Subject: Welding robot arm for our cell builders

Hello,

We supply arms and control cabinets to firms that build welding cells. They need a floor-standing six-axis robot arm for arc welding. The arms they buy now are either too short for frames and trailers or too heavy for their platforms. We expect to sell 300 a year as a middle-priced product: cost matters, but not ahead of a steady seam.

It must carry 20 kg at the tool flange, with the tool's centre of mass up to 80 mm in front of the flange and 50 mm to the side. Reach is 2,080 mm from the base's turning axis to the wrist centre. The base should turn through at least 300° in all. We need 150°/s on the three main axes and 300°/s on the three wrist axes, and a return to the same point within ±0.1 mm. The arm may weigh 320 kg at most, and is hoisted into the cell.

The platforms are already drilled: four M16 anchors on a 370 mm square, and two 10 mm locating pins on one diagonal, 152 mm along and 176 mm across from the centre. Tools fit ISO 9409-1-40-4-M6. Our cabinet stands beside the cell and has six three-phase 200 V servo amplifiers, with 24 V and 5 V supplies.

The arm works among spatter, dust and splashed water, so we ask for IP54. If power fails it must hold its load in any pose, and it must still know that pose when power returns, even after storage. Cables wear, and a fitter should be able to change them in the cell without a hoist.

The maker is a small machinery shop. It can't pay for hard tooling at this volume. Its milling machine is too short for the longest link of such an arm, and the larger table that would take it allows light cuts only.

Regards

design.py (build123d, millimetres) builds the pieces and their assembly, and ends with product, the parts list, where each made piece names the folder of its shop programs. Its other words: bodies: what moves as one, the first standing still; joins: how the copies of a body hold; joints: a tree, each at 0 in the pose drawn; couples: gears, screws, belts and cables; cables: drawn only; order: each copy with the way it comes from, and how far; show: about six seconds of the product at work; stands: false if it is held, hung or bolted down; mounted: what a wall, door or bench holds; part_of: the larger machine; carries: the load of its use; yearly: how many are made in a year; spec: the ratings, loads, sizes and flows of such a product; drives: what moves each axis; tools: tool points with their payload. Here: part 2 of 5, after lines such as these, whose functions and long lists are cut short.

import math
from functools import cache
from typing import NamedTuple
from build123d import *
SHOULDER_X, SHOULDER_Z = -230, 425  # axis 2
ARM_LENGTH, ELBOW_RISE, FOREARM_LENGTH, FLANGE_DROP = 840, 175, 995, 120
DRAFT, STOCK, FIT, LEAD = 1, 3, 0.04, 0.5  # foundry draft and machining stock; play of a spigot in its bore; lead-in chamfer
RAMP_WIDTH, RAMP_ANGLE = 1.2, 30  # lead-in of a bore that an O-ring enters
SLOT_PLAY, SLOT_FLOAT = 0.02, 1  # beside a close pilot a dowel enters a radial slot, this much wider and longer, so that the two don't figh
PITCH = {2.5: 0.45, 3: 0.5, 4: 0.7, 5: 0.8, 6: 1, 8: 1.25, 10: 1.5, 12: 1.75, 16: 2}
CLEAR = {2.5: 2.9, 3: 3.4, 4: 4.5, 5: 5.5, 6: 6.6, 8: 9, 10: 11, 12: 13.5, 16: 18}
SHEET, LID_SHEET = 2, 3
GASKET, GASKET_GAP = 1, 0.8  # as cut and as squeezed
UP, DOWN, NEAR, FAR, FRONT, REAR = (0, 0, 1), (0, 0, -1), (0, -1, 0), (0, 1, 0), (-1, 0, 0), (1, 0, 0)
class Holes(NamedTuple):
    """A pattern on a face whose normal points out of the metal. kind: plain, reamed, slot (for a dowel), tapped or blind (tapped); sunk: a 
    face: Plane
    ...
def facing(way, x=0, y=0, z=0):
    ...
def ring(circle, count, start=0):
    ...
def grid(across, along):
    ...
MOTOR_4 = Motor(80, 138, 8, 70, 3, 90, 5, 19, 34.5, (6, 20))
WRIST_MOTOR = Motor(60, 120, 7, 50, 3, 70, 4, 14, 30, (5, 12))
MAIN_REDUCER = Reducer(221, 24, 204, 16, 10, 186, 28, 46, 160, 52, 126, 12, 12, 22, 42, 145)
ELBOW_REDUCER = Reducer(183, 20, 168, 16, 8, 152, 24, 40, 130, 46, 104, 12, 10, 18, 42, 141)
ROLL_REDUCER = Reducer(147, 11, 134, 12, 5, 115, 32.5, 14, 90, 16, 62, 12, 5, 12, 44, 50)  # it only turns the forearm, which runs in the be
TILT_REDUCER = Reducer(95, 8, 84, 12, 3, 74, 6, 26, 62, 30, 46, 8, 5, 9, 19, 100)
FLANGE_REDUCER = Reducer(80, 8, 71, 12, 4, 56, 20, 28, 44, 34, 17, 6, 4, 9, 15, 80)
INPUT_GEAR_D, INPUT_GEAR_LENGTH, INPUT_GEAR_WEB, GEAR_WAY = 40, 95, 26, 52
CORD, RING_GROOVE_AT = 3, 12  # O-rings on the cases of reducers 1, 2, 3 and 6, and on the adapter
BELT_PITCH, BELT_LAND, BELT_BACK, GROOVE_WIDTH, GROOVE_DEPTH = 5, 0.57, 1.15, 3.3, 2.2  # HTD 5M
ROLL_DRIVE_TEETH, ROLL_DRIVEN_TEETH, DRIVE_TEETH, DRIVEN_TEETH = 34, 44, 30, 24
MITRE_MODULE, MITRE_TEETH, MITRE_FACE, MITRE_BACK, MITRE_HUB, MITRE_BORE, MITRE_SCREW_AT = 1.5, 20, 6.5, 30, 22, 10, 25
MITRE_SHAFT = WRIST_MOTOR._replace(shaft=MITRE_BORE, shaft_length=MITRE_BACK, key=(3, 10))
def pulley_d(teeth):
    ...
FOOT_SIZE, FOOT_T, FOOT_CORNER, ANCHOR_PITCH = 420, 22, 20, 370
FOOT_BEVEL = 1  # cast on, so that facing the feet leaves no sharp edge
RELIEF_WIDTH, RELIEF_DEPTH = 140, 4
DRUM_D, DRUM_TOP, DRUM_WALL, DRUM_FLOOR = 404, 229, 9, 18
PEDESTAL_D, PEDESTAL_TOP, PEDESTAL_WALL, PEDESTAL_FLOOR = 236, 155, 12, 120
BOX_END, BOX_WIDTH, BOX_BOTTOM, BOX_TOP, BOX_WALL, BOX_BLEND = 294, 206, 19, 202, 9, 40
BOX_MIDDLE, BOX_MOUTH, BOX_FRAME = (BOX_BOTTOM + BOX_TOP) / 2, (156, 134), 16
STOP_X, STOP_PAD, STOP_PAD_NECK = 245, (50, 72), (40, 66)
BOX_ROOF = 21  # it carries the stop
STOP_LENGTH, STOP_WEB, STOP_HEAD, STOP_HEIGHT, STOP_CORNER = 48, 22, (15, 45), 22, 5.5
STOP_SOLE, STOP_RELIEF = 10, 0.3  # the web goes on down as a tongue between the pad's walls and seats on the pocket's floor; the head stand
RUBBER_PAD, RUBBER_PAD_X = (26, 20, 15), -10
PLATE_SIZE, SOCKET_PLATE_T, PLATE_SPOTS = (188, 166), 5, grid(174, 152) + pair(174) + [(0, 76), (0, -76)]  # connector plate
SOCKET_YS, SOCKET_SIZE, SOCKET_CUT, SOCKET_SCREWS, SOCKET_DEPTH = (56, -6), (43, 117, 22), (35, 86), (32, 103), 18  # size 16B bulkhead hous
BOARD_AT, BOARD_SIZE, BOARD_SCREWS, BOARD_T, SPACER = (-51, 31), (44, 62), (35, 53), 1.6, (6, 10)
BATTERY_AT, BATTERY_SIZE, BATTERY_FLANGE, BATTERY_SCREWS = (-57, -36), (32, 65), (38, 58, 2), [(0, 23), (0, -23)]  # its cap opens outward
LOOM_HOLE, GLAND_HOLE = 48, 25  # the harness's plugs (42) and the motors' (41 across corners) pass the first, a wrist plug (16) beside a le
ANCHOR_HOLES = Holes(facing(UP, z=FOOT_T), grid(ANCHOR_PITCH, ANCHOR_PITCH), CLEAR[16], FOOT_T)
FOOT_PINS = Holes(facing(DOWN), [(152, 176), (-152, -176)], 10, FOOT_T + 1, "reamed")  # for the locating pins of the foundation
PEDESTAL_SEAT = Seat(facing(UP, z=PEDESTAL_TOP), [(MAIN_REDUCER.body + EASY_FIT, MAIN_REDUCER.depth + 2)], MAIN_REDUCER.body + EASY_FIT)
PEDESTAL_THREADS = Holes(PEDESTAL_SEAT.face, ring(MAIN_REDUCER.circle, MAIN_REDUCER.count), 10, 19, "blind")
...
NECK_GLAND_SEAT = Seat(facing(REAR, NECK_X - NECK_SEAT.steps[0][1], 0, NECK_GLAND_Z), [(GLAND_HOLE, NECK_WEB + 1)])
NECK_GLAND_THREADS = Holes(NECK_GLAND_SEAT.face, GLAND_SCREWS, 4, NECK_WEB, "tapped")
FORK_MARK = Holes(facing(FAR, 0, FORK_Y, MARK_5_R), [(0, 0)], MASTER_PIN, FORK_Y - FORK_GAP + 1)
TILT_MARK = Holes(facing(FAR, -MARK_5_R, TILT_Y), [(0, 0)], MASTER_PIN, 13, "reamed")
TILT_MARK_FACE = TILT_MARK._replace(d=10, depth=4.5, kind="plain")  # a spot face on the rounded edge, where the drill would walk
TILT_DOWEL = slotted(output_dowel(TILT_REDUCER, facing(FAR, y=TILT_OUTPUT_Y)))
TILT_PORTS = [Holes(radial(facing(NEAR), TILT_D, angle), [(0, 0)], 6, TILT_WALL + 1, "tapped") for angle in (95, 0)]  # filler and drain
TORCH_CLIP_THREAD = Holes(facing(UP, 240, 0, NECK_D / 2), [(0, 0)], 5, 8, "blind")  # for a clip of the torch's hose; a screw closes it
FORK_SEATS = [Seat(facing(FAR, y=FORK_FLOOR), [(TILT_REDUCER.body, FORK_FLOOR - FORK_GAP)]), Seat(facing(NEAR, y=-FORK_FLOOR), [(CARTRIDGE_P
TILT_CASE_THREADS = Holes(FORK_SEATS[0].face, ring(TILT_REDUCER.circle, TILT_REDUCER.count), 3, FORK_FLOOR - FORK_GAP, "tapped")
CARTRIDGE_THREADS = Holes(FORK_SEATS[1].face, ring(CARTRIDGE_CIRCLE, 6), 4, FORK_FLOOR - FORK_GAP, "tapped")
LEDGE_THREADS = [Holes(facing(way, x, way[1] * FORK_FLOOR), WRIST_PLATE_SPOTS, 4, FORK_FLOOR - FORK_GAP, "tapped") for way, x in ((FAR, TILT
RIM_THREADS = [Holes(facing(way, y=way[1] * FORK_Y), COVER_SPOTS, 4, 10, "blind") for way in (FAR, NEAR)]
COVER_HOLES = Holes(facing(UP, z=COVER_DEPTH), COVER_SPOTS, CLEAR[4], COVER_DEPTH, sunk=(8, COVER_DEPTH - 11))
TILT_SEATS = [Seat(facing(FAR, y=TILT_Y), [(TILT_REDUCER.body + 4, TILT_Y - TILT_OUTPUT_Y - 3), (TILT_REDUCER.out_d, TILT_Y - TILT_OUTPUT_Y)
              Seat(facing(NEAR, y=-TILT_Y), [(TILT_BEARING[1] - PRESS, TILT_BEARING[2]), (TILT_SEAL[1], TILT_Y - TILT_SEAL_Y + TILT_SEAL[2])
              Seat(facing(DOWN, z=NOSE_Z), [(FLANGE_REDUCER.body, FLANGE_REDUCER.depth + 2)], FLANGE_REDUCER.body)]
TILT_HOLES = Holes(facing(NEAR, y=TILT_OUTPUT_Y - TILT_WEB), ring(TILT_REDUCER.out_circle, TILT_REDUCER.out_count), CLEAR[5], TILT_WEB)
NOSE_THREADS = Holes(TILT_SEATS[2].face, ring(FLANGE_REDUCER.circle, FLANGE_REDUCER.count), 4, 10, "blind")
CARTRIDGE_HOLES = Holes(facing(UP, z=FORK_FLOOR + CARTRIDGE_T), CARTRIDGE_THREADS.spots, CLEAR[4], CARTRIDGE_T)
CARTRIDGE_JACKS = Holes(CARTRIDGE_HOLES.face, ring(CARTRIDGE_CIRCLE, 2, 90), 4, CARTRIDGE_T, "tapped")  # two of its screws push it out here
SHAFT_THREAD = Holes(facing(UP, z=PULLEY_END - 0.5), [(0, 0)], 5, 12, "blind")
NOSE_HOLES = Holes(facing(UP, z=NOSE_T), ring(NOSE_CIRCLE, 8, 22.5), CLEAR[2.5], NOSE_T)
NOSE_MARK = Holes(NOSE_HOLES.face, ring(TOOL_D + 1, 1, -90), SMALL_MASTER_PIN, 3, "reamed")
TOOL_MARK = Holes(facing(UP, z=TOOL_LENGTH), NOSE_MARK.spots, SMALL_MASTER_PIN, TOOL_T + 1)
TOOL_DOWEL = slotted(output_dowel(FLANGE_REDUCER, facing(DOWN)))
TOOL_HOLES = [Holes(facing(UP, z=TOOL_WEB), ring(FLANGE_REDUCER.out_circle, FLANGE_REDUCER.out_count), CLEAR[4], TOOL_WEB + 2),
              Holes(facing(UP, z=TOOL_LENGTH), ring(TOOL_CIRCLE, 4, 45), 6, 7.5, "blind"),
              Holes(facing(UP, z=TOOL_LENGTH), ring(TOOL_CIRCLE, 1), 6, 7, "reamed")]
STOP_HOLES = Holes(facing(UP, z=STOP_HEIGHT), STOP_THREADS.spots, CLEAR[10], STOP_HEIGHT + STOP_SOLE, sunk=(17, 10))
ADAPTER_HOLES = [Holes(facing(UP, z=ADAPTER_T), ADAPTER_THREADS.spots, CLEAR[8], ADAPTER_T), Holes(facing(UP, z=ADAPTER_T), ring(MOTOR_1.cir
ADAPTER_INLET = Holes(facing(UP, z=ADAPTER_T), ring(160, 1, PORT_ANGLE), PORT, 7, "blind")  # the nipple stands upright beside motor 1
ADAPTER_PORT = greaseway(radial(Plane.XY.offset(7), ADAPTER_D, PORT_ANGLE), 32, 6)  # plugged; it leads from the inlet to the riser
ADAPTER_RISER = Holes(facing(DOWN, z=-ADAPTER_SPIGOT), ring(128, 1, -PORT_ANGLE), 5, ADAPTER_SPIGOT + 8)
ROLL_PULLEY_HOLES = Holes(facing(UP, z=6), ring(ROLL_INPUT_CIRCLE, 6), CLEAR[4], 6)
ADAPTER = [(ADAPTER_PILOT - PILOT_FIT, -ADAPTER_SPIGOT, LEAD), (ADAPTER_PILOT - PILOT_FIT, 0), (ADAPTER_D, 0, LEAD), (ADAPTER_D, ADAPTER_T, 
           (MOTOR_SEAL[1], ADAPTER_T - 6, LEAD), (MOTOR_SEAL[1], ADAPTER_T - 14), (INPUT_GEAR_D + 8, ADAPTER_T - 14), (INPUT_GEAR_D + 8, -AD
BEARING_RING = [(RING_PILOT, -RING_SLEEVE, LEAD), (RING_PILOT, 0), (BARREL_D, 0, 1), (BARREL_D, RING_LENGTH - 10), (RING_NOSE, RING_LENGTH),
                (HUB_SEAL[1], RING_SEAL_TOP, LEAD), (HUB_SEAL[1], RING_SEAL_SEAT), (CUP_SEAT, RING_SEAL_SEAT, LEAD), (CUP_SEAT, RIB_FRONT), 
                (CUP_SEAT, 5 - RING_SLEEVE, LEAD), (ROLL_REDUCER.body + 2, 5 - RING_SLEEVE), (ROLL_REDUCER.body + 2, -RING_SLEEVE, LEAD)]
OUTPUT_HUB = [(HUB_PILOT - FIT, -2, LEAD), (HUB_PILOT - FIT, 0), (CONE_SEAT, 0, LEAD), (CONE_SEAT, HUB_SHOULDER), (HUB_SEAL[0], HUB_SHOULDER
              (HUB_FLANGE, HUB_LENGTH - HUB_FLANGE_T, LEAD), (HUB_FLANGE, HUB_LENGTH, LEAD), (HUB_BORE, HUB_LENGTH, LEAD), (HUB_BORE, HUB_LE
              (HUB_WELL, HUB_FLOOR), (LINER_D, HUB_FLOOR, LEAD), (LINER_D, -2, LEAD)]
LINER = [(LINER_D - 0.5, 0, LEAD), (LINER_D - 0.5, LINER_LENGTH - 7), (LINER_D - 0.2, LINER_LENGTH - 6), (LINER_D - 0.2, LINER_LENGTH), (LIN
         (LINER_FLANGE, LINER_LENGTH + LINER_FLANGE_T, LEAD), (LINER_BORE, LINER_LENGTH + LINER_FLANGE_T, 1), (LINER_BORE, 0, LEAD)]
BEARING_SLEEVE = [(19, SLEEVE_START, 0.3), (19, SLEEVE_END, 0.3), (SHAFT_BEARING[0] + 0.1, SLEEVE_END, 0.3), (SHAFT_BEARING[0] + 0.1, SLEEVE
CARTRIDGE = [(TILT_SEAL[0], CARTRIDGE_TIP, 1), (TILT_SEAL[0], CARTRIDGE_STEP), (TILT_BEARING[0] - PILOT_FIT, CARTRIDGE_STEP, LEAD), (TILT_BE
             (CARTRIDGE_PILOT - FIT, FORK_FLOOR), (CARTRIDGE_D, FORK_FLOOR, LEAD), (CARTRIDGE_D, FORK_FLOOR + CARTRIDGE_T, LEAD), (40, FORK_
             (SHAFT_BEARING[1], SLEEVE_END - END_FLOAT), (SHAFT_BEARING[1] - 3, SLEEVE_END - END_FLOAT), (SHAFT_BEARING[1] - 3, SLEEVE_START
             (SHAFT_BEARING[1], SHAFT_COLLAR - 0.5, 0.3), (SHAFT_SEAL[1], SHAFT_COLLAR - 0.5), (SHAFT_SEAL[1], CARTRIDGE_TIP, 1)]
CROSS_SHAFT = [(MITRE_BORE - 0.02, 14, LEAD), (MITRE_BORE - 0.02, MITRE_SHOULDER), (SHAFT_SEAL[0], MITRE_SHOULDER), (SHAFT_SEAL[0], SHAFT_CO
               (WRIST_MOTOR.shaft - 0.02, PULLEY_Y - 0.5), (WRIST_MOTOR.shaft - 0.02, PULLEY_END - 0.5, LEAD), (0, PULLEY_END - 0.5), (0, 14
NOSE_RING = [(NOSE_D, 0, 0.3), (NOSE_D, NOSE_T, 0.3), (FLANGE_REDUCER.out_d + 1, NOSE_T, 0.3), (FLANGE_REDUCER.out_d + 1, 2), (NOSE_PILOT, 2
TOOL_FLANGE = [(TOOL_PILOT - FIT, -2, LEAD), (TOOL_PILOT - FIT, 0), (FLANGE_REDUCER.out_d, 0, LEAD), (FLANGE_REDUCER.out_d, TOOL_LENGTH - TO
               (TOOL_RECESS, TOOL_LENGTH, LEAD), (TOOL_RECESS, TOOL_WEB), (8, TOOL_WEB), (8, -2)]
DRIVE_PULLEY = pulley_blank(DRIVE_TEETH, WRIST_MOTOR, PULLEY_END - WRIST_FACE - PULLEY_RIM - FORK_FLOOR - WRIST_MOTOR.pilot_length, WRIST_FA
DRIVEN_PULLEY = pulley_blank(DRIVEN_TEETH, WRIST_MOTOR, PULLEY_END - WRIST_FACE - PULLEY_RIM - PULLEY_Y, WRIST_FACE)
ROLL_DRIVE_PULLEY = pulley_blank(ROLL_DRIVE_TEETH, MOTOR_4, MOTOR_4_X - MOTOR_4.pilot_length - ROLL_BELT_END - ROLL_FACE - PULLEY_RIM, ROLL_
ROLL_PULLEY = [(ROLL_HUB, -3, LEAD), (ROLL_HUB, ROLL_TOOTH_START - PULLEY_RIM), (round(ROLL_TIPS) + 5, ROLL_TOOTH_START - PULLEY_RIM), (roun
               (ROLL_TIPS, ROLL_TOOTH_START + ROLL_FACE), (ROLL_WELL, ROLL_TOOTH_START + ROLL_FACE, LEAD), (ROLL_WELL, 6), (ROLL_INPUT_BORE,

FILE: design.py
# ================================================================ features
def chamfered(section):
    """A section's corners as (diameter, height), with its chamfers cut."""
    points = []
    for k, (d, z, *size) in enumerate(section):
        for d2, z2, *_ in (section[k - 1], section[(k + 1) % len(section)]) if size else ():
            part = size[0] / math.hypot((d2 - d) / 2, z2 - z)
            points.append((d + (d2 - d) * part, z + (z2 - z) * part))
        if not size:
            points.append((d, z))
    return points


def turned(section, at=Plane.XY, radius=0, mode=Mode.ADD):
    with BuildSketch(Plane(at.origin, at.x_dir, -at.y_dir)) as half:
        outline = Wire.make_polygon([(d / 2, z) for d, z in chamfered(section)])
        add(Face(outline))
        if radius:
            fillet([v for v in half.vertices() if v.X > 0], radius)
    revolve(half.sketch, Axis(at.origin, at.z_dir), mode=mode)


def block(xs, ys, zs, radius=0, mode=Mode.ADD):
    box = Solid.make_box(xs[1] - xs[0], ys[1] - ys[0], zs[1] - zs[0], Plane((xs[0], ys[0], zs[0])))
    add(box.fillet(radius, box.edges()) if radius else box, mode=mode)


def rounded(width, height, radius, x=0, y=0):
    with BuildSketch() as sketch:
        with Locations((x, y)):
            RectangleRounded(width, height, radius)
    return sketch.sketch


def disc(d, x=0, y=0):
    return Face(Wire.make_circle(d / 2, Plane((x, y, 0))))


def polygon(points, radius=0):
    with BuildSketch() as sketch:
        add(Face(Wire.make_polygon(points)))
        if radius:
            fillet(sketch.vertices(), radius)
    return sketch.sketch


def sector(start, end, r=300):
    """The wedge between two angles, out to about that radius."""
    return polygon([(0, 0), *(ring(2 * r, 1, start + (end - start) * k / 4)[0] for k in range(5))])


def raised(sketch, face, height, edge=0, draft=DRAFT, mode=Mode.ADD):
    """A sketch drawn up from a face with draft, its top edges rounded."""
    flat = sketch.faces()[0]
    flat = flat if flat.normal_at().Z > 0 else -flat
    solid = Solid.extrude_taper(flat, (0, 0, height), draft) if draft else Solid.extrude(flat, (0, 0, height))
    if edge:
        solid = solid.fillet(edge, solid.edges().group_by(Axis.Z)[-1])
    add(solid.moved(face.location), mode=mode)


def blend(body, radius):
    """Fillets the seam along which the last feature met the body."""
    fillet(body.edges(Select.NEW), radius)


def cove(wall, floor, radius, ledge):
    """A cast fillet round the foot of a wall, as far as the ledge under it reaches."""
    with BuildPart():
        with BuildPart() as foot:
            raised(disc(1000), floor.offset(-2), 2, draft=0)
            raised(wall, floor.offset(-1), radius + 1.5, draft=0)
            blend(foot, radius)
            raised(ledge, floor.offset(-1), radius + 2, draft=3, mode=Mode.INTERSECT)
    add(foot.part)


def cord_groove(d, z):
    """The groove of an O-ring that seals a bore d and is squeezed by a fifth."""
    return [(d - 1.6 * CORD, z - 2), (d + 2, z - 2), (d + 2, z + 2), (d - 1.6 * CORD, z + 2)]


def pitch_of(holes):
    return PITCH.get(holes.d, 1.5)


def slot_plan(holes):
    """A dowel's slot on its face: it points at the axis."""
    (x, y), = holes.spots
    with BuildSketch() as plan:
        with Locations((x, y)):
            SlotOverall(holes.d + SLOT_FLOAT, holes.d + SLOT_PLAY, rotation=math.degrees(math.atan2(y, x)))
    return plan.sketch


def drill(*patterns):
    """Threads are drawn at their major diameter; under a blind one the tap drill runs on for three pitches."""
    for holes in patterns:
        if holes.kind == "slot":
            raised(slot_plan(holes), holes.face.offset(-holes.depth), holes.depth, draft=0, mode=Mode.SUBTRACT)
            continue
        steps = [holes.sunk] if holes.sunk else []
        steps.append((holes.d, holes.depth))
        if holes.kind == "blind":
            steps.append((round(holes.d - pitch_of(holes), 1), holes.depth + 3 * pitch_of(holes)))
        for d, depth in steps:
            add([Solid.make_cylinder(d / 2, depth, Plane((x, y, -depth))).moved(holes.face.location) for x, y in holes.spots], mode=Mode.SUBTRACT)


def lead_ins(seat):
    """For each step: its diameter, where it starts and ends, and the width of its chamfer, which needs a ledge for the tool."""
    before = [(math.inf, 0), *seat.steps]
    return [(d, top, depth, RAMP_WIDTH if d == seat.sealed else LEAD if wider - d >= 12 else 0) for (wider, top), (d, depth) in zip(before, seat.steps)]


def bore(*seats):
    for seat in seats:
        section = [(0, 0)]
        for d, top, depth, lead in lead_ins(seat):
            length = lead / math.tan(math.radians(RAMP_ANGLE)) if d == seat.sealed else lead
            section += [(d + 2 * lead, -top), (d, -top - length), (d, -depth)] if lead else [(d, -top), (d, -depth)]
        turned(section + [(0, -seat.steps[-1][1])], seat.face, mode=Mode.SUBTRACT)


def cored(seat, stock, skip=0):
    """The room that the core leaves for a seat: smaller by the stock, and open through the stock on its face."""
    section = [(0, stock + 1)]
    for d, top, depth, _ in lead_ins(seat)[: len(seat.steps) - skip]:
        section += [(d - 2 * stock, stock - top + (top == 0)), (d - 2 * stock, stock - depth)]
    turned(section + [(0, section[-1][1])], seat.face, mode=Mode.SUBTRACT)


# ================================================================ castings; stock is what the foundry leaves on machined faces
def box_plan():
    """The connector box from above, blended into the drum."""
    with BuildSketch() as plan:
        Circle(DRUM_D / 2 - DRUM_WALL / 2)
        Rectangle(BOX_END + 20, BOX_WIDTH, align=(Align.MIN, Align.CENTER))
        fillet(plan.vertices().filter_by(lambda v: abs(v.Y) > 1 and v.X < BOX_END), BOX_BLEND)
    return plan.sketch


def stop_seat(less=0):
    """The pad under the stop block, and the neck that joins it to the drum."""
    return [rounded(length - less, width - less, 5, x) for (length, width), x in ((STOP_PAD, STOP_X + 2), (STOP_PAD_NECK, (DRUM_D - DRUM_WALL + STOP_PAD_NECK[0]) / 2 - 2))]


@cache
def base_casting(stock=0):
    top, inner = DRUM_TOP + stock, DRUM_D - 2 * DRUM_WALL
    lean = 2 * math.tan(math.radians(DRAFT + 0.15)) * (top - DRUM_FLOOR)
    with BuildPart() as base:
        raised(box_plan(), Plane.XY.offset(BOX_BOTTOM), BOX_TOP - BOX_BOTTOM, edge=5)
        block((BOX_END + stock, 400), (-200, 200), (0, 300), mode=Mode.SUBTRACT)
        foot = rounded(FOOT_SIZE, FOOT_SIZE, FOOT_CORNER)
        raised(foot, Plane.XY.offset(FOOT_BEVEL), FOOT_T - FOOT_BEVEL, edge=2)
        raised(foot, facing(DOWN, z=FOOT_BEVEL), FOOT_BEVEL + stock, draft=45)
        turned([(0, DRUM_FLOOR), (DRUM_D - 0.5, DRUM_FLOOR), (DRUM_D - 0.5 - lean, top), (0, top)])
        for pad in stop_seat():
            raised(pad, Plane.XY.offset(BOX_TOP - 2), top - BOX_TOP + 2)
        cove(disc(DRUM_D - 1), Plane.XY.offset(FOOT_T), 6, rounded(FOOT_SIZE - 5, FOOT_SIZE - 5, FOOT_CORNER))
        for wall in (disc(DRUM_D - 8.5), *stop_seat(0.5)):
            cove(wall, Plane.XY.offset(BOX_TOP), 5, rounded(BOX_END, BOX_WIDTH - 18, 5, BOX_END / 2 - 10))
        # cable chamber round the pedestal
        turned([(PEDESTAL_D, DRUM_FLOOR), (inner, DRUM_FLOOR), (inner - 9, DRUM_TOP + 20), (PEDESTAL_D, DRUM_TOP + 20)], radius=6, mode=Mode.SUBTRACT)
        raised(disc(PEDESTAL_D + 20), PEDESTAL_SEAT.face.offset(stock), 100, draft=0, mode=Mode.SUBTRACT)
        turned([(0, PEDESTAL_FLOOR), (MAIN_REDUCER.body - 8, PEDESTAL_FLOOR), (MAIN_REDUCER.body - 8, top), (0, top)], radius=4, mode=Mode.SUBTRACT)
        turned([(0, -20), (PEDESTAL_D - 2 * PEDESTAL_WALL, -20), (PEDESTAL_D - 2 * PEDESTAL_WALL, PEDESTAL_FLOOR - PEDESTAL_WALL), (0, PEDESTAL_FLOOR - PEDESTAL_WALL)], radius=12, mode=Mode.SUBTRACT)
        block((140, BOX_END - BOX_FRAME), (BOX_WALL + 1 - BOX_WIDTH / 2, BOX_WIDTH / 2 - BOX_WALL - 1), (BOX_BOTTOM + BOX_WALL, BOX_TOP - BOX_ROOF), 8, Mode.SUBTRACT)
        raised(rounded(*BOX_MOUTH, 10), BOX_THREADS.face.offset(-BOX_FRAME - 10), 50, draft=0, mode=Mode.SUBTRACT)
        raised(rounded(PORT_BOSS, 2 * PORT_BOSS, 11, 0, -PORT_BOSS / 2), BOX_PORT.face.offset(-BOX_PORT.depth), BOX_PORT.depth - 4, draft=0)
        raised(disc(EARTH_BOSS), BASE_EARTH.face.offset(-EARTH_BOSS), EARTH_BOSS + stock, draft=0)
        raised(rounded(EARTH_RIB, BASE_EARTH.face.origin.Z - BOX_BOTTOM - BOX_WALL + 2, 1, 0, (BOX_BOTTOM + BOX_WALL - 2 - BASE_EARTH.face.origin.Z) / 2), BASE_EARTH.face.offset(-EARTH_BOSS), EARTH_BOSS - 1, draft=0)
        for size in ((RELIEF_WIDTH + 4, 500), (500, RELIEF_WIDTH + 4)):
            raised(rounded(*size, 5), Plane.XY.offset(-RELIEF_DEPTH), 2 * RELIEF_DEPTH, draft=20, mode=Mode.SUBTRACT)
    return base.part


def stop_pocket():
    """Open to the rear."""
    return rounded(STOP_LENGTH + 20, STOP_WEB + 0.1, STOP_CORNER, 9.9)


def make_base():
    with BuildPart() as base:
        add(base_casting())
        bore(PEDESTAL_SEAT)
        raised(stop_pocket(), STOP_THREADS.face, STOP_SOLE, draft=0, mode=Mode.SUBTRACT)
        drill(ANCHOR_HOLES, FOOT_PINS, PEDESTAL_THREADS, BOX_THREADS, STOP_THREADS, FLOOR_THREADS, FLOOR_CLAMPS, BASE_EARTH, BASE_MARK, BOX_PORT, *PEDESTAL_PORT)
    return base.part


def tub_plan(inset=0, front=TUB_FRONT):
    """The turret's wall from above: round in front, an arc behind."""
    with BuildSketch() as plan:
        with Locations((front + inset, 0)):
            Rectangle(2 * REAR_ARC, TUB_WIDTH - 2 * inset, align=(Align.MIN, Align.CENTER))
        with Locations((TUB_REAR - REAR_ARC, 0)):
            Circle(REAR_ARC - inset, mode=Mode.INTERSECT)
        fillet(plan.vertices().filter_by(lambda v: abs(v.Y) > 1 and v.X > 150), 32 - inset)
        fillet(plan.vertices().group_by(Axis.X)[0], TUB_CORNER - inset if front == TUB_FRONT else 4)
    return plan.sketch

@cache
def turret_casting(stock=0):
    near, shoulder = facing(NEAR, y=CHEEK_NEAR), facing(NEAR, SHOULDER_X, CHEEK_NEAR, SHOULDER_Z)
    hollow_in, hollow_out, hollow_top = DISC_HOLLOW
    with BuildPart() as tub:
        raised(tub_plan(), Plane.XY.offset(TURRET_PARTING), TUB_TOP - TURRET_PARTING)
        with BuildSketch(Plane.XZ):
            with Locations(SWEEP_CENTRE):
                Circle(SWEEP_R)
            with Locations((DECK_FRONT, 0)):
                Rectangle(400, 1000, align=(Align.MIN, Align.MIN), mode=Mode.SUBTRACT)
            with Locations((DECK_FRONT - 1, DECK_Z + stock)):
                Rectangle(400, 400, align=(Align.MIN, Align.MIN))
        extrude(amount=200, both=True, mode=Mode.SUBTRACT)
        fillet(tub.edges().filter_by(GeomType.BSPLINE).filter_by(lambda e: e.center().Y < -60) + tub.edges().filter_by(GeomType.ELLIPSE).filter_by(lambda e: e.center().Y < -60), 4)
        block((FAR_WEB_X, TUB_FRONT + TUB_WALL), (GUSSET_FAR, CHEEK_FAR), (TURRET_PARTING, FAR_WALL_TOP + FAR_WALL_RUN))
        fillet(tub.edges(Select.NEW).group_by(Axis.Y)[-1], FAR_WEB_COVE)
        block((-200, DECK_FRONT), (CHEEK_FAR - 4, 200), (SHOULDER_Z, 600), mode=Mode.SUBTRACT)  # the arm passes over the far wall
        raised(rounded(400, 400, FAR_WALL_RUN, CHEEK_FAR + 200, FAR_WALL_TOP + 200), facing(REAR, -200), DECK_FRONT + 200, draft=0, mode=Mode.SUBTRACT)
        with BuildSketch(mode=Mode.PRIVATE) as floor:  # seen from below
            add(tub_plan(TUB_WALL))
            with Locations((TUB_FRONT + TUB_WALL, TUB_WALL - TUB_WIDTH / 2)):
                RectangleRounded(600, 600, FAR_CORNER, align=(Align.MIN, Align.MIN), mode=Mode.INTERSECT)
        with BuildPart(mode=Mode.SUBTRACT) as bay:
            raised(floor.sketch, facing(DOWN, z=600), 600 - TUB_FLOOR, edge=5, draft=0)
            block((DECK_FRONT, 300), (-200, 200), (DECK_Z - DECK_T, 700), mode=Mode.SUBTRACT)
            raised(rounded(*DECK_WINDOW[1:], 20, DECK_WINDOW[0]), Plane.XY.offset(DECK_Z - 30), 60, draft=0)
        raised(disc(LEAD_HOLE[2], *LEAD_HOLE[:2]), facing(REAR, TUB_FRONT - 5), 35, draft=0, mode=Mode.SUBTRACT)
    with BuildPart() as turret:
        turned([(0, OUTPUT_1_Z - PILOT_DEPTH - stock), (HUB_D, OUTPUT_1_Z - PILOT_DEPTH - stock), (HUB_D + 4, hollow_top - 10), (hollow_in, hollow_top), (hollow_out - 10, hollow_top), (hollow_out, DISC_BOTTOM - stock),
                (DISC_D - 1.2, DISC_BOTTOM - stock), (DISC_D, TURRET_PARTING), (DISC_D - 4, DISC_TOP), (0, DISC_TOP)])
        cove(tub_plan(0.2), Plane.XY.offset(DISC_TOP), 4, disc(DISC_D - 5))
        add(tub.part)
        # shoulder cheek, its gusset and the rib along its front edge
        turned([(0, 0), (CHEEK_D, 0), (CHEEK_D, CHEEK_NEAR - CHEEK_FAR), (0, CHEEK_NEAR - CHEEK_FAR)], shoulder, radius=4)
        raised(polygon(GUSSET), facing(NEAR, y=GUSSET_FAR), GUSSET_FAR - CHEEK_NEAR, draft=0)
        with BuildSketch(Plane.XY.offset(DISC_TOP - 2)):  # the tub's wall runs into the cheek
            with Locations((TUB_FRONT - 4, CHEEK_NEAR - 6)):
                Rectangle(20, 16)
            with Locations((TUB_FRONT - 13, CHEEK_NEAR - 14)):
                Circle(14, mode=Mode.SUBTRACT)
        extrude(amount=TUB_TOP - DISC_TOP - 8, dir=Vector(0.017, 0, 1))
        with BuildPart() as rib:
            raised(polygon(RIB), near.offset(-4), 110, draft=0)
            raised(polygon(RIB_PLAN), Plane.XY.offset(240), 150, draft=0, mode=Mode.INTERSECT)
        for pad in (rounded(MOTOR_PAD, MOTOR_PAD, 10), rounded(52, 30, 4, 0, MOTOR_PAD / 2), rounded(30, 42, 4, -MOTOR_PAD / 2, -24)):
            raised(pad, shoulder.offset(-1), CHEEK_NEAR - MOTOR_2_Y + 1 + stock, draft=0)
        raised(rounded(OUTLET_PAD[0], 20, 2, OUTLET_PAD_X, CHEEK_D / 2 + OUTLET_PAD[2] - 10), shoulder.offset(-OUTLET_PAD[1]), OUTLET_PAD[1], draft=0)
        raised(polygon([(-100, -66), (-126, -87), (-116, -104), (-84, -100)], 3), shoulder.offset(-44), 41, draft=0)
        raised(polygon(GUSSET_RECESS, 6), facing(NEAR, y=CHEEK_NEAR + RECESS_DEPTH), RECESS_DEPTH + 1, draft=0, mode=Mode.SUBTRACT)
        with BuildPart():  # axis 1's dog, and its buttress to the disc
            raised(polygon(DOG_SIDE, 4), facing(NEAR, y=50), 100, draft=0)
            raised(polygon(DOG_PLAN + [(x, -y) for x, y in DOG_PLAN[::-1]], 2), Plane.XY.offset(DISC_BOTTOM), 40, draft=0, mode=Mode.INTERSECT)
        raised(polygon(DOG_ROOT + [(-y, z) for y, z in DOG_ROOT[::-1]]), facing(REAR, DOG_ROOT_XS[0]), DOG_ROOT_XS[1] - DOG_ROOT_XS[0], draft=0)
        block(*ARM_STOP, 3)
        for x, y in EYE_SPOTS:
            raised(disc(EYE_BOSS, x, y), Plane.XY.offset(TURRET_PARTING), EYE_Z - TURRET_PARTING)
            cove(disc(EYE_BOSS - 0.4, x, y), Plane.XY.offset(DISC_TOP), 3, disc(DISC_D - 5))
        for x, y in EYE_SPOTS[2:]:  # the rear bosses run into the wall, under a lip
            wall = math.copysign(TUB_WIDTH / 2, y)
            raised(rounded(EYE_BOSS - 1, abs(y - wall) + 4, 1, x, (y + wall) / 2 - math.copysign(2, y)), Plane.XY.offset(DISC_TOP - 1), EYE_Z - DISC_TOP + 1)
            raised(rounded(EYE_BOSS + 2, 8, 3, x, wall - math.copysign(2.2, y)), Plane.XY.offset(DISC_TOP - 1), EYE_LIP_Z - DISC_TOP + 1)
        raised(disc(STOP_POST), POST_THREAD.face.offset(TUB_FLOOR - 2 - POST_THREAD.face.origin.Z), POST_THREAD.face.origin.Z - TUB_FLOOR + 2, edge=2)
        for x, y in JUNCTION_THREADS.spots:
            raised(disc(18, x, y), JUNCTION_THREADS.face.offset(-28), 28, draft=2)
        for x in PAD_XS:  # pads for transport brackets
            raised(rounded(PAD_WIDTH, PAD_TOP - DISC_TOP + 8, PAD_CORNER, x, (PAD_TOP + DISC_TOP - 8) / 2), PAD_THREADS.face.offset(-16), 16, edge=2, draft=0)
            raised(rounded(PAD_WIDTH + 1, 20, 4, x, PAD_FOOT_Y + 10), Plane.XY.offset(DISC_TOP - 1), 25, edge=2, draft=0)
        block(BRACKET_PAD_XS, (TUB_WIDTH / 2 - 8, -PAD_Y + stock), (DISC_TOP - 4, BRACKET_PAD_TOP))
        raised(disc(22), DRAIN_HOLE.face.offset(-8), 8, draft=0)
        raised(disc(HARNESS_HOLE[2], *HARNESS_HOLE[:2]), Plane.XY.offset(DISC_BOTTOM), 45, draft=0, mode=Mode.SUBTRACT)
        cored(ADAPTER_SEAT, STOCK)
        raised(disc(ADAPTER_SINK.d - 2 * STOCK), ADAPTER_SEAT.face.offset(STOCK), 10, draft=0, mode=Mode.SUBTRACT)
        cored(CASE_2_SEAT, STOCK, skip=1)
        inside, outside, deep = GREASE_ROOM
        floor = -CASE_2_SEAT.steps[1][1]
        turned([(inside + 6, floor - deep), (outside - 4, floor - deep), (outside, floor + 10), (inside, floor + 10)], CASE_2_SEAT.face, radius=5, mode=Mode.SUBTRACT)
        raised(disc(INPUT_GEAR_D + 2), shoulder.offset(-40), 60, draft=0, mode=Mode.SUBTRACT)
    return turret.part


def make_turret():
    with BuildPart() as turret:
        add(turret_casting())
        block((REAR_FLAT, 300), (-60, 60), (DISC_BOTTOM, DECK_Z), mode=Mode.SUBTRACT)
        bore(HUB_SEAT, ADAPTER_SEAT, MOTOR_2_SEAT, CASE_2_SEAT)
        drill(ADAPTER_SINK, HUB_HOLES, ADAPTER_THREADS, MOTOR_2_THREADS, TAB_THREADS, CASE_2_THREADS, LID_THREADS, EYE_THREADS, PAD_THREADS, WALL_THREADS, JUNCTION_THREADS, BAY_CLAMPS, DRAIN_HOLE)
        drill(TURRET_DOWEL, TRAY_THREADS, POST_THREAD, PAD_PIN, DISC_MARK, CHEEK_MARK, *CHEEK_PORT, *WEEP_HOLES)
    return turret.part


def arm_outline(inset=0, up=1):
    """The lower arm from the side: two hubs and the tapering beam between them."""
    root, tip = (w / 2 - inset for w in ARM_WIDTHS)
    with BuildSketch() as outline:
        add(polygon([(-root, 0), (root, 0), (tip, up * ARM_LENGTH), (-tip, up * ARM_LENGTH)][::up]))
        Circle(ARM_ROOT_D / 2 - inset)
        with Locations((0, up * ARM_LENGTH)):
            Circle(ARM_TIP_D / 2 - inset)
        fillet(outline.vertices().filter_by(lambda v: 10 < up * v.Y < ARM_LENGTH - 10), ARM_BLEND + inset)
    return outline.sketch


def front_pad(up):
    zs, _, height = FRONT_PAD
    low, high = (((ARM_WIDTHS[0] + (ARM_WIDTHS[1] - ARM_WIDTHS[0]) * z / ARM_LENGTH) / -2, up * z) for z in zs)
    return polygon([(x + out, z) for (x, z), out in ((low, 4), (high, 4), (high, -height), (low, -height))][::up], 2)


def slot_outline(grow=0, y=0):
    with BuildSketch() as slot:
        with Locations((0, y)):
            SlotOverall(SLOT_WINDOW[0] + 2 * grow, SLOT_WINDOW[1] + 2 * grow, rotation=90)
    return slot.sketch


def arm_windows(grow=0):
    """Openings in the far side, drawn on a face that looks that way."""
    return [disc(ROOT_WINDOW + 2 * grow), disc(TIP_WINDOW + 2 * grow, 0, -ARM_LENGTH), *(slot_outline(grow, -z) for z in SLOT_ZS)]


@cache
def arm_casting(stock=0):
    half = ARM_FAR - ARM_MIDDLE
    with BuildPart() as arm:
        for way, up in ((NEAR, 1), (FAR, -1)):
            raised(arm_outline(0, up), facing(way, y=ARM_MIDDLE), half, ARM_EDGE)
            raised(front_pad(up), facing(way, y=ARM_MIDDLE), FRONT_PAD[1] / 2, edge=1.5)
        raised(disc(ROOT_BOSS), facing(NEAR, y=ARM_NEAR + 12), ARM_NEAR + 12 - SKIRT_Y + stock)
        raised(disc(TIP_BOSS, 0, ARM_LENGTH), facing(NEAR, y=ARM_NEAR + 12), ARM_NEAR + 12 - OUTPUT_3_Y + PILOT_DEPTH + stock)
        for pad in arm_windows(COVER_LAP + 1):
            raised(pad, facing(FAR, y=ARM_FAR - 10), ARM_PAD_Y - ARM_FAR + 10 + stock)
        for xs, ys, zs in (BUFFER_LUG, ROOT_LUG, TIP_LUG):
            raised(rounded(xs[1] - xs[0], zs[1] - zs[0], 3, sum(xs) / 2, sum(zs) / 2), facing(NEAR, y=ys[1]), ys[1] - ys[0], edge=2)
        with BuildSketch(mode=Mode.PRIVATE) as post:
            SlotCenterPoint((0, -TIP_BOSS / 2 - 8), (0, -TIP_POST_R), TIP_POST)
        raised(post.sketch.rotate(Axis.Z, -TIP_POST_ANGLE), facing(NEAR, 0, ARM_NEAR + ARM_EDGE, ARM_LENGTH), ARM_NEAR + ARM_EDGE - TIP_LUG[1][0], edge=2)
        with BuildPart(mode=Mode.SUBTRACT):
            for way, up in ((NEAR, 1), (FAR, -1)):
                raised(arm_outline(ARM_WALL, up), facing(way, y=ARM_MIDDLE), half - ARM_WALL, ARM_EDGE - ARM_WALL)
            for rim in arm_windows(COVER_LAP):
                raised(rim, facing(FAR, y=ARM_PAD_Y - 15), 20, draft=0, mode=Mode.SUBTRACT)
            raised(disc(ROOT_BOSS - 20), facing(NEAR, y=OUTPUT_2_Y + ROOT_WEB), 20, draft=0, mode=Mode.SUBTRACT)
            raised(rounded(*BUFFER_PAD), facing(NEAR, y=BUFFER_PAD_Y), 12, draft=0, mode=Mode.SUBTRACT)
        raised(rounded(*CLIP_PAD), facing(NEAR, y=CLIP_PAD_Y + stock), CLIP_PAD_Y + stock - ARM_NEAR - 4, draft=0)
        raised(disc(ROOT_WINDOW - 4), ROOT_HOLES.face.offset(-1), 1 + stock, draft=0)
        raised(disc(TIP_WINDOW - 4), TIP_HOLES.face.offset(stock), 20, draft=0, mode=Mode.SUBTRACT)
        cored(ROOT_SEAT, STOCK)
        for web in (ROOT_CLAMPS, TIP_CLAMPS):
            for floor, far, mouth in ((0, 14, HUB_DISH + 6), (-web.depth, -web.depth - 20, HUB_DISH)):
                turned([(0, floor), (HUB_DISH - 10, floor), (mouth, far), (0, far)], web.face, mode=Mode.SUBTRACT)
        for window in arm_windows():
            raised(window, facing(FAR, y=ARM_MIDDLE), 2 * half, draft=0, mode=Mode.SUBTRACT)
    return arm.part


def make_lower_arm():
    with BuildPart() as arm:
        add(arm_casting())
        block((-40, 40), (ARM_NEAR, ARM_FAR), (-ARM_ROOT_D, -ARM_FLAT), mode=Mode.SUBTRACT)
        bore(ROOT_SEAT, TIP_SEAT)
        drill(ROOT_HOLES, TIP_HOLES, ROOT_THREADS, TIP_THREADS, *SLOT_THREADS, BUFFER_THREAD, ARM_EARTH, CLIP_THREAD, ROOT_CLAMPS, TIP_CLAMPS)
        drill(*ARM_INLETS[0], *ARM_INLETS[1], *ARM_DOWELS, *ARM_MARKS)
    return arm.part


def elbow_outline(up=1):
    with BuildSketch() as outline:
        Circle(ELBOW_D / 2)
        add(polygon([(x, up * z) for x, z in ELBOW_NECK][::-up]))
        fillet(outline.vertices().filter_by(lambda v: math.dist((v.X, up * v.Y), ELBOW_NECK[1]) < 1), 250)
    return outline.sketch


@cache
def elbow_casting(stock=0):
    axis, front, rear = facing(REAR, z=ELBOW_RISE), BARREL_FRONT - stock, BARREL_REAR + stock
    box_x, box_length = sum(BELT_BOX_X) / 2, BELT_BOX_X[1] - BELT_BOX_X[0]
    room = BARREL_D - 2 * BARREL_WALL
    with BuildPart() as elbow:
        raised(elbow_outline(), facing(NEAR), -ELBOW_NEAR, edge=6)
        raised(elbow_outline(-1), facing(FAR), ELBOW_FAR, edge=4)
        turned([(0, front), (BARREL_D, front), (BARREL_D, rear), (0, rear)], axis)
        blend(elbow, 8)
        raised(rounded(MOTOR_PAD - 4, MOTOR_PAD - 4, 28), facing(NEAR, y=ELBOW_NEAR + 8), ELBOW_NEAR + 8 - MOTOR_3_Y + stock)
        raised(rounded(box_length + 8, BELT_BOX_HEIGHT + 5, 7, box_x + 2, ELBOW_RISE), facing(NEAR, y=-40), -40 - BELT_BOX_Y + stock)
        blend(elbow, 5)
        raised(disc(JUNCTION_BOSS), JUNCTION_SEAT.face.offset(-18), 18 + stock)
        for stop in ELBOW_STOPS:
            middle = stop.face.offset(-BUFFER_BOSS[1] / 2).origin
            raised(rounded(*BUFFER_BOSS, 3), Plane((middle.X, ELBOW_FAR - 4, middle.Z), stop.face.y_dir, FAR), ELBOW_BUFFER_Y + BUFFER[0] / 2 + 6 - ELBOW_FAR, edge=2)
        for x in BAR_XS:  # bars for a wire feeder
            for way, up in ((NEAR, 1), (FAR, -1)):
                raised(rounded(BAR_SIZE[0], 36, 1.5, x, up * (BAR_TOP + STOCK - 18)), facing(way), BAR_SIZE[1] / 2)
        xs, ys, zs = ELBOW_LUG
        raised(rounded(xs[1] - xs[0], zs[1] - zs[0], 2, sum(xs) / 2, -sum(zs) / 2), facing(FAR), ys[1])
        # room in the barrel and the belt box
        back = ROLL_SEAT_X + ROLL_WALL
        turned([(0, back), (room, back), (room, BARREL_REAR - 16), (0, BARREL_REAR - 16)], axis, radius=8, mode=Mode.SUBTRACT)
        raised(disc(BARREL_MOUTH), axis.offset(BARREL_REAR - 30), 50, draft=0, mode=Mode.SUBTRACT)
        cored(ROLL_SEAT._replace(steps=[ROLL_SEAT.steps[0], (ROLL_REDUCER.body, ROLL_DEPTH + ROLL_WALL + 12)]), STOCK)
        raised(rounded(box_length - 24, BELT_BOX_HEIGHT - 2 * BELT_BOX_WALL, 8, box_x + 4, ELBOW_RISE), facing(NEAR, y=-40), 160, draft=0, mode=Mode.SUBTRACT)
        raised(disc(MOTOR_4.pilot + 4), ROLL_PLATE_THREADS.face.offset(-20), 20 + stock + 0.01, draft=0, mode=Mode.SUBTRACT)
        block((BELT_BOX_X[1] + stock, 0), (BELT_BOX_Y - 5, ROLL_PLATE_Y[1] - ROLL_CENTRES + 1), (ELBOW_RISE - 60, ELBOW_RISE + 60), mode=Mode.SUBTRACT)
        cored(CASE_3_SEAT, STOCK, skip=1)
        turned([(84, -32), (ELBOW_REDUCER.body - 12, -32), (ELBOW_REDUCER.body - 8, 0), (76, 0)], facing(FAR), radius=5, mode=Mode.SUBTRACT)  # room for grease
        raised(disc(INPUT_GEAR_D + 2), facing(NEAR), 70, draft=0, mode=Mode.SUBTRACT)
    return elbow.part


def make_elbow_housing():
    with BuildPart() as elbow:
        add(elbow_casting())
        block((-200, 200), (-50, 50), (BAR_TOP, 300), mode=Mode.SUBTRACT)
        bore(MOTOR_3_SEAT, CASE_3_SEAT, ROLL_SEAT, JUNCTION_SEAT)
        drill(MOTOR_3_THREADS, CASE_3_THREADS, ROLL_THREADS, CAP_THREADS, ROLL_PLATE_THREADS, BELT_BOX_THREADS, BAR_THREADS, BULKHEAD_THREADS, LUG_THREADS, ELBOW_PORT_SINK, *ELBOW_PORT, ELBOW_MARK, *ELBOW_STOPS)
    return elbow.part


@cache
def cap_casting(stock=0):
    with BuildPart() as cap:
        turned([(0, -stock), (BARREL_D, -stock), (BARREL_D - 1, CAP_LENGTH), (0, CAP_LENGTH)])
        fillet(cap.edges().filter_by(GeomType.CIRCLE).group_by(Axis.Z)[-1], CAP_EDGE)
        with BuildPart(mode=Mode.SUBTRACT):
            raised(disc(BARREL_D - 2 * CAP_WALL - 2), Plane.XY.offset(-4), CAP_LENGTH - CAP_WALL + 4, CAP_EDGE - CAP_WALL, draft=2)
            for x, y in CAP_HOLES.spots:
                raised(disc(19, x, y), facing(DOWN, z=CAP_LENGTH), 30, draft=2, mode=Mode.SUBTRACT)
    return cap.part


def make_rear_cap():
    with BuildPart() as cap:
        add(cap_casting())
        bore(CAP_EYE_SEAT)
        drill(CAP_HOLES)
    return cap.part


@cache
def tube_casting(stock=0):
    end, seat, inner = TUBE_LENGTH, TUBE_LENGTH - TUBE_END_T, TUBE_D - 2 * TUBE_WALL
    collar = CHUCK_COLLAR[1] if stock else SPIGOT + COLLAR_STUB
    start = [(0, -collar), (CHUCK_COLLAR[0], -collar), (CHUCK_COLLAR[0], -SPIGOT)]
    if stock:
        start, finish = start + [(TUBE_FLANGE, -SPIGOT)], [(NECK_D, end + SPIGOT), (0, end + SPIGOT)]
    else:
        start += [(HUB_BORE - FIT, -SPIGOT, LEAD), (HUB_BORE - FIT, 0), (TUBE_FLANGE, 0)]
        finish = [(NECK_D, end), (NECK_PILOT - FIT, end), (NECK_PILOT - FIT, end + SPIGOT, LEAD), (0, end + SPIGOT)]
    with BuildPart() as tube:
        turned(start + TUBE_SHOULDER + [(TUBE_D + 4, TUBE_FLANGE_T), (TUBE_D + 4, 60), (TUBE_D, 110),
                        (TUBE_D, seat - FLUTE_LENGTH - 8), (NECK_D, seat - 8)] + finish)
        with BuildPart(mode=Mode.SUBTRACT):  # four flutes for the wrist's screws
            turned([(FLUTE_D, seat), (FLUTE_D, seat - FLUTE_LENGTH + 8), (TUBE_D + 4, seat - FLUTE_LENGTH - 12), (NECK_D + 10, seat - FLUTE_LENGTH - 12), (NECK_D + 10, seat)])
            for turn in (0, 90):
                with Locations(Location((0, 0, seat - 30), (0, 0, turn))):
                    Box(2 * NECK_D, FLUTE_RIB, 100, mode=Mode.SUBTRACT)
        turned([(0, -20), (COLLAR_BORE, -20), (COLLAR_BORE, 0), (inner, 30), (inner, seat - FLUTE_LENGTH - 40), (TUBE_THROAT, seat - FLUTE_LENGTH), (TUBE_THROAT, end + 20), (0, end + 20)], mode=Mode.SUBTRACT)
    return tube.part


def make_forearm_tube():
    with BuildPart() as tube:
        add(tube_casting())
        drill(TUBE_HOLES, TUBE_END_HOLES, TUBE_MARK, *TUBE_DOWELS)
    return tube.part


def wrist_outline(inset=0):
    """The oval of fork, gaskets and covers: blunt arcs at both ends."""
    with BuildSketch() as outline:
        with Locations((WRIST_SPAN / 2, 0)):
            SlotCenterToCenter(WRIST_SPAN, 2 * (WRIST_END_R - inset))
            Rectangle(400, WRIST_HEIGHT - 2 * inset, mode=Mode.INTERSECT)
        fillet(outline.vertices().filter_by(lambda v: abs(v.Y) > 1), max(WRIST_CORNER - inset, 1))
    return outline.sketch


def fork_gap(grow=0, mode=Mode.SUBTRACT):
    """Room for the tilt body, with a scoop above and below for its nose."""
    block((-100, FORK_THROAT + grow), (-FORK_GAP - grow, FORK_GAP + grow), (-100, 100), 6, mode)
    rise = math.radians(SCOOP_ANGLE)
    for s in (1, -1):
        axis = Plane((FORK_THROAT - (FORK_GAP - 1) * math.sin(rise), 0, s * (SCOOP_Z + (FORK_GAP - 1) * math.cos(rise))), (0, 1, 0), (math.cos(rise), 0, s * math.sin(rise)))
        raised(disc(2 * (FORK_GAP - 1 + grow)), axis.offset(-50), 130, draft=0, mode=mode)

@cache
def fork_casting(stock=0):
    web = NECK_GLAND_SEAT.face.origin.X - NECK_WEB
    with BuildPart() as fork:
        for way in (NEAR, FAR):
            raised(wrist_outline(), facing(way), FORK_Y + stock)
        raised(disc(NECK_D), facing(REAR, WRIST_SPAN), NECK_X - WRIST_SPAN + stock, draft=0)
        blend(fork, 6)
        fork_gap()
        with BuildPart(mode=Mode.SUBTRACT):  # motor room
            raised(wrist_outline(FORK_WALL + 1), facing(FAR, y=-FORK_GAP), 2 * FORK_GAP, draft=0)
            block((-100, MOTOR_ROOM[0]), (-99, 99), (-99, 99), mode=Mode.SUBTRACT)
            fork_gap(FORK_WALL - 1)
            for s in (1, -1):
                raised(rounded(FEED_RIB[0], 2 * FEED_RIB[1], 5, FEED_RIB_X, s * WRIST_HEIGHT / 2), facing(FAR, y=-FORK_Y), 2 * FORK_Y, draft=0, mode=Mode.SUBTRACT)
            turned([(0, 200), (NECK_D - 14, 200), (NECK_D - 14, 226), (NECK_PILOT - 10, web), (0, web)], facing(REAR))
            left, right, high = MOTOR_WINDOW
            raised(rounded(right - left, 2 * high, 12, (left + right) / 2), facing(FAR, y=-FORK_Y), 2 * FORK_Y, draft=0)
            raised(rounded(*LEAD_NOTCH), facing(NEAR, y=FORK_Y), 2 * FORK_Y, draft=0)
        for way in (NEAR, FAR):  # belt pockets
            raised(wrist_outline(FORK_RIM + stock), facing(way, y=way[1] * (FORK_FLOOR + stock)), 30, draft=0, mode=Mode.SUBTRACT)
        raised(disc(CARTRIDGE_PILOT - 6), facing(FAR, y=-FORK_Y), 2 * FORK_Y, draft=0, mode=Mode.SUBTRACT)
        cored(NECK_SEAT, STOCK)
        raised(disc(GLAND_HOLE - 4), NECK_GLAND_SEAT.face.offset(-NECK_WEB - 1), 20, draft=0, mode=Mode.SUBTRACT)
    return fork.part


def make_wrist_fork():
    with BuildPart() as fork:
        add(fork_casting())
        bore(NECK_SEAT, NECK_GLAND_SEAT, *FORK_SEATS)
        drill(NECK_THREADS, NECK_DOWEL, NECK_GLAND_THREADS, FORK_MARK, TORCH_CLIP_THREAD, TILT_CASE_THREADS, CARTRIDGE_THREADS, *LEDGE_THREADS, *RIM_THREADS)
    return fork.part


@cache
def cover_casting(stock=0):
    with BuildPart() as cover:
        raised(wrist_outline(COVER_INSET), Plane.XY.offset(-stock), COVER_DEPTH + stock, COVER_EDGE)
        with BuildPart(mode=Mode.SUBTRACT):
            raised(wrist_outline(COVER_INSET + COVER_WALL), Plane.XY.offset(-4), COVER_DEPTH - COVER_WALL + 4, COVER_EDGE - COVER_WALL, draft=2)
            for x, y in COVER_SPOTS:
                raised(disc(16, x, y), facing(DOWN, z=COVER_DEPTH), 32, draft=2, mode=Mode.SUBTRACT)
    return cover.part


def make_wrist_cover():
    with BuildPart() as cover:
        add(cover_casting())
        drill(COVER_HOLES)
    return cover.part


@cache
def tilt_casting(stock=0):
    floor = TILT_OUTPUT_Y - TILT_WEB
    with BuildPart() as tilt:
        for way in (NEAR, FAR):
            raised(disc(TILT_D), facing(way), TILT_Y, TILT_EDGE)
        raised(disc(FLANGE_REDUCER.od), facing(DOWN, z=-30), -30 - NOSE_Z + stock, draft=0)
        block((-60, 60), (-60, 60), (-100, NOSE_Z - stock), mode=Mode.SUBTRACT)
        with BuildPart(mode=Mode.SUBTRACT):
            turned([(0, -floor - 2), (TILT_D - 2 * TILT_WALL, -floor - 2), (TILT_D - 2 * TILT_WALL, floor + 2), (0, floor + 2)], facing(FAR), radius=12)
            raised(disc(TILT_REDUCER.out_d), facing(NEAR, y=floor + 2), 2 + stock, draft=0, mode=Mode.SUBTRACT)
            raised(disc(TILT_BOSS + 2), facing(FAR, y=-floor - 3), floor + 3 - TILT_BOSS_Y, draft=10, mode=Mode.SUBTRACT)
            block((-70, 70), (-60, 60), (-100, NOSE_Z + FLANGE_REDUCER.depth + 2), mode=Mode.SUBTRACT)
        cored(TILT_SEATS[1], STOCK)
        raised(disc(TILT_SEATS[1].steps[-1][0] - 2 * STOCK), facing(NEAR), 60, draft=0, mode=Mode.SUBTRACT)
        raised(disc(FLANGE_REDUCER.body - 6), facing(DOWN, z=-40), 50, draft=0, mode=Mode.SUBTRACT)
    return tilt.part


def make_tilt_body():
    with BuildPart() as tilt:
        add(tilt_casting())
        bore(*TILT_SEATS)
        drill(TILT_HOLES, NOSE_THREADS, TILT_DOWEL, TILT_MARK_FACE, TILT_MARK, *TILT_PORTS)
    return tilt.part


# ================================================================ turned and milled pieces
def lathe_piece(section, *patterns):
    with BuildPart() as piece:
        turned(section)
        drill(*patterns)
    return piece.part


def make_motor_adapter():
    with BuildPart() as adapter:
        turned(ADAPTER)
        turned(cord_groove(ADAPTER_PILOT, -ADAPTER_SPIGOT / 2), mode=Mode.SUBTRACT)
        drill(*ADAPTER_HOLES, ADAPTER_INLET, *ADAPTER_PORT, ADAPTER_RISER)
    return adapter.part


def make_bearing_ring():
    return lathe_piece(BEARING_RING, RING_HOLES, RING_MARK)


def make_output_hub():
    return lathe_piece(OUTPUT_HUB, HUB_FLOOR_HOLES, LINER_THREADS, HUB_THREADS, *HUB_DOWELS)


def make_cable_liner():
    return lathe_piece(LINER, LINER_HOLES)


def make_bearing_cartridge():
    return lathe_piece(CARTRIDGE, CARTRIDGE_HOLES, CARTRIDGE_JACKS)


def make_bearing_sleeve():
    return lathe_piece(BEARING_SLEEVE)


def make_nose_ring():
    return lathe_piece(NOSE_RING, NOSE_HOLES, NOSE_MARK)


def make_tool_flange():
    return lathe_piece(TOOL_FLANGE, *TOOL_HOLES, TOOL_DOWEL, TOOL_MARK)


def key_seat(motor, end):
    """Where a key lies on a shaft that ends at that height: on the keyway's floor, its length along x."""
    width, length = motor.key
    return Plane((motor.shaft / 2 - width / 2 - 0.5, 0, end - 1.5 - length / 2), UP, REAR)


def shaft_keyway(motor, end):
    with BuildSketch() as slot:
        SlotOverall(motor.key[1], motor.key[0])
    raised(slot.sketch, key_seat(motor, end), 10, draft=0, mode=Mode.SUBTRACT)


def keyway_top(motor):
    return motor.shaft / 2 + motor.key[0] / 2 - 0.2


def hub_keyway(motor, start, end):
    block((0, keyway_top(motor)), (-motor.key[0] / 2, motor.key[0] / 2), (start, end), mode=Mode.SUBTRACT)


def make_cross_shaft():
    with BuildPart() as shaft:
        turned(CROSS_SHAFT)
        shaft_keyway(MITRE_SHAFT, MITRE_BACK)
        shaft_keyway(WRIST_MOTOR, SHAFT_THREAD.face.origin.Z)
        drill(SHAFT_THREAD)
    return shaft.part


def pulley(section, teeth, face, motor=None):
    end = max(corner[1] for corner in section)
    with BuildPart() as wheel:
        turned(section)
        with BuildSketch(Plane.XY.offset(end)):
            with PolarLocations(pulley_d(teeth) / 2, teeth):
                SlotOverall(2 * GROOVE_DEPTH, GROOVE_WIDTH)
        extrude(amount=-face, mode=Mode.SUBTRACT)
        if motor:
            hub_keyway(motor, 0, end)
        else:
            drill(ROLL_PULLEY_HOLES)
    return wheel.part


def make_wrist_drive_pulley():
    return pulley(DRIVE_PULLEY, DRIVE_TEETH, WRIST_FACE, WRIST_MOTOR)


def make_wrist_driven_pulley():
    return pulley(DRIVEN_PULLEY, DRIVEN_TEETH, WRIST_FACE, WRIST_MOTOR)


def make_roll_drive_pulley():
    return pulley(ROLL_DRIVE_PULLEY, ROLL_DRIVE_TEETH, ROLL_FACE, MOTOR_4)


def make_roll_driven_pulley():
    return pulley(ROLL_PULLEY, ROLL_DRIVEN_TEETH, ROLL_FACE)


def stop_outline():
    web, head, length = STOP_WEB / 2, STOP_HEAD[1] / 2, STOP_LENGTH / 2
    neck = length - STOP_HEAD[0]
    half = [(-length, web), (neck, web), (neck, head), (length, head)]
    return polygon([(x, -y) for x, y in half] + half[::-1], STOP_CORNER)


def stop_sole():
    return rounded(STOP_LENGTH, STOP_WEB, STOP_CORNER)


def make_stop_block():
    with BuildPart() as stop:
        raised(stop_sole(), facing(DOWN, z=STOP_RELIEF), STOP_SOLE + STOP_RELIEF, draft=0)
        raised(stop_outline(), Plane.XY.offset(STOP_RELIEF), STOP_HEIGHT - STOP_RELIEF, draft=0)
        drill(STOP_HOLES)
    return stop.part


# ================================================================ sheet pieces: the flat, and the holes that are drilled afterwards
def pierced(outline, *cuts):
    """An outline less its cut-outs; a cut-out is a sketch, or a diameter with its places."""
    with BuildSketch() as flat:
        add(outline)
        for cut in cuts:
            add([disc(cut[0], x, y) for x, y in cut[1]] if isinstance(cut, tuple) else cut, mode=Mode.SUBTRACT)
    return flat.sketch


def slots(spots, screw):
    with BuildSketch() as cuts:
        with Locations(*spots):
            SlotCenterToCenter(3, CLEAR[screw])  # travel to tension the belt
    return cuts.sketch


def moved_by(spots, x, y):
    return [(x + u, y + v) for u, v in spots]


def connector_plate_flat():
    return pierced(rounded(*PLATE_SIZE, 6), (CLEAR[5], PLATE_SPOTS), *(rounded(*SOCKET_CUT, 2, y) for y in SOCKET_YS), disc(BATTERY_SIZE[0] + 1, *BATTERY_AT))


def connector_gasket_flat():
    return pierced(rounded(*PLATE_SIZE, 6), (CLEAR[5], PLATE_SPOTS), rounded(*BOX_MOUTH, 10))


def turret_lid_flat():
    return pierced(tub_plan(1.5, DECK_FRONT - 1.5), (CLEAR[5], LID_SPOTS))


def root_cover_flat():
    return pierced(disc(ROOT_WINDOW + 2 * COVER_LAP), (CLEAR[5], ROOT_THREADS.spots), disc(LOOM_HOLE))


def tip_cover_flat():
    return pierced(disc(TIP_WINDOW + 2 * COVER_LAP), (CLEAR[5], TIP_THREADS.spots), disc(LOOM_HOLE))


def slot_cover_flat():
    return pierced(slot_outline(COVER_LAP), (CLEAR[5], SLOT_SPOTS))


def belt_box_cover_flat():
    return pierced(rounded(BELT_BOX_X[1] - BELT_BOX_X[0] - 2, BELT_BOX_HEIGHT, 5), (CLEAR[4], BELT_BOX_THREADS.spots))


def roll_plate_flat():
    return pierced(rounded(ROLL_PLATE_Y[1] - ROLL_PLATE_Y[0], BELT_BOX_HEIGHT + 2, 4, sum(ROLL_PLATE_Y) / 2), disc(MOTOR_4.pilot + 0.2), slots(ROLL_PLATE_SPOTS, 5))


def wrist_plate_flat():
    x, y = WRIST_PLATE[0] / 2, WRIST_PLATE[1] / 2 + 1
    half = [(x, -x), (x, x), (x / 2, y), (-x / 2, y)]
    return pierced(polygon(half + [(-u, -v) for u, v in half], 2), disc(WRIST_MOTOR.pilot + 0.2), slots(WRIST_PLATE_SPOTS, 4))


def wrist_gasket_flat():
    with BuildSketch() as opening:
        add(wrist_outline(FORK_RIM - 2))
        add([disc(12, x, y) for x, y in COVER_SPOTS], mode=Mode.SUBTRACT)
    return pierced(wrist_outline(COVER_INSET), opening.sketch, (CLEAR[4], COVER_SPOTS))


def pulley_flange_flat():
    return pierced(disc(PULLEY_DISC), disc(CLEAR[5]))


def loop_tray_flat():
    with BuildSketch() as tray:
        Circle(TRAY[1] / 2)
        Circle(TRAY[0] / 2, mode=Mode.SUBTRACT)
        add(sector(*TRAY_ANGLES), mode=Mode.INTERSECT)
        fillet(tray.vertices(), 6)
    return pierced(tray.sketch, (CLEAR[5], TRAY_SPOTS))


def gland_plate_flat():
    return pierced(rounded(*GLAND_PLATE, 20), (CLEAR[4], STANDOFF_SPOTS), disc(GLAND_HOLE))


def stop_pad_flat():
    return rounded(*RUBBER_PAD[:2], 1.5)


PLATE_HOLES = [Holes(facing(UP, z=SOCKET_PLATE_T), [p for y in SOCKET_YS for p in moved_by(grid(*SOCKET_SCREWS), y, 0)], 4, SOCKET_PLATE_T, "tapped"),
               Holes(facing(UP, z=SOCKET_PLATE_T), moved_by(grid(*BOARD_SCREWS), *BOARD_AT) + moved_by(BATTERY_SCREWS, *BATTERY_AT), 3, SOCKET_PLATE_T, "tapped")]
ROLL_PLATE_HOLES = Holes(facing(UP, z=ROLL_PLATE_T), ring(MOTOR_4.circle, 4, 45), MOTOR_4.screw, ROLL_PLATE_T, "tapped")
TRAY_HOLES = Holes(facing(UP, z=TRAY_T), CLAMP_SPOTS[1] + CLAMP_SPOTS[2], 4, TRAY_T, "tapped")
WRIST_PLATE_HOLES = Holes(facing(UP, z=PLATE_T), ring(WRIST_MOTOR.circle, 4, 45), WRIST_MOTOR.screw, PLATE_T, "tapped")


def sheet_piece(flat, thickness, *patterns):
    with BuildPart() as plate:
        extrude(flat, thickness, dir=UP)
        drill(*patterns)
    return plate.part


def make_connector_plate():
    return sheet_piece(connector_plate_flat(), SOCKET_PLATE_T, *PLATE_HOLES)


def make_connector_gasket():
    return sheet_piece(connector_gasket_flat(), GASKET)


def make_turret_lid():
    return sheet_piece(turret_lid_flat(), LID_SHEET)


def make_root_cover():
    return sheet_piece(root_cover_flat(), SHEET)


def make_tip_cover():
    return sheet_piece(tip_cover_flat(), SHEET)


def make_slot_cover():
    return sheet_piece(slot_cover_flat(), SHEET)


def make_belt_box_cover():
    return sheet_piece(belt_box_cover_flat(), SHEET)


def make_roll_motor_plate():
    return sheet_piece(roll_plate_flat(), ROLL_PLATE_T, ROLL_PLATE_HOLES)


def make_wrist_motor_plate():
    return sheet_piece(wrist_plate_flat(), PLATE_T, WRIST_PLATE_HOLES)


def make_wrist_gasket():
    return sheet_piece(wrist_gasket_flat(), GASKET)


def make_pulley_flange():
    return sheet_piece(pulley_flange_flat(), PULLEY_DISC_T)


def make_loop_tray():
    return sheet_piece(loop_tray_flat(), TRAY_T, TRAY_HOLES)


def make_gland_plate():
    return sheet_piece(gland_plate_flat(), GLAND_PLATE_T, GLAND_PLATE_THREADS)


def make_stop_pad():
    return sheet_piece(stop_pad_flat(), RUBBER_PAD[2])
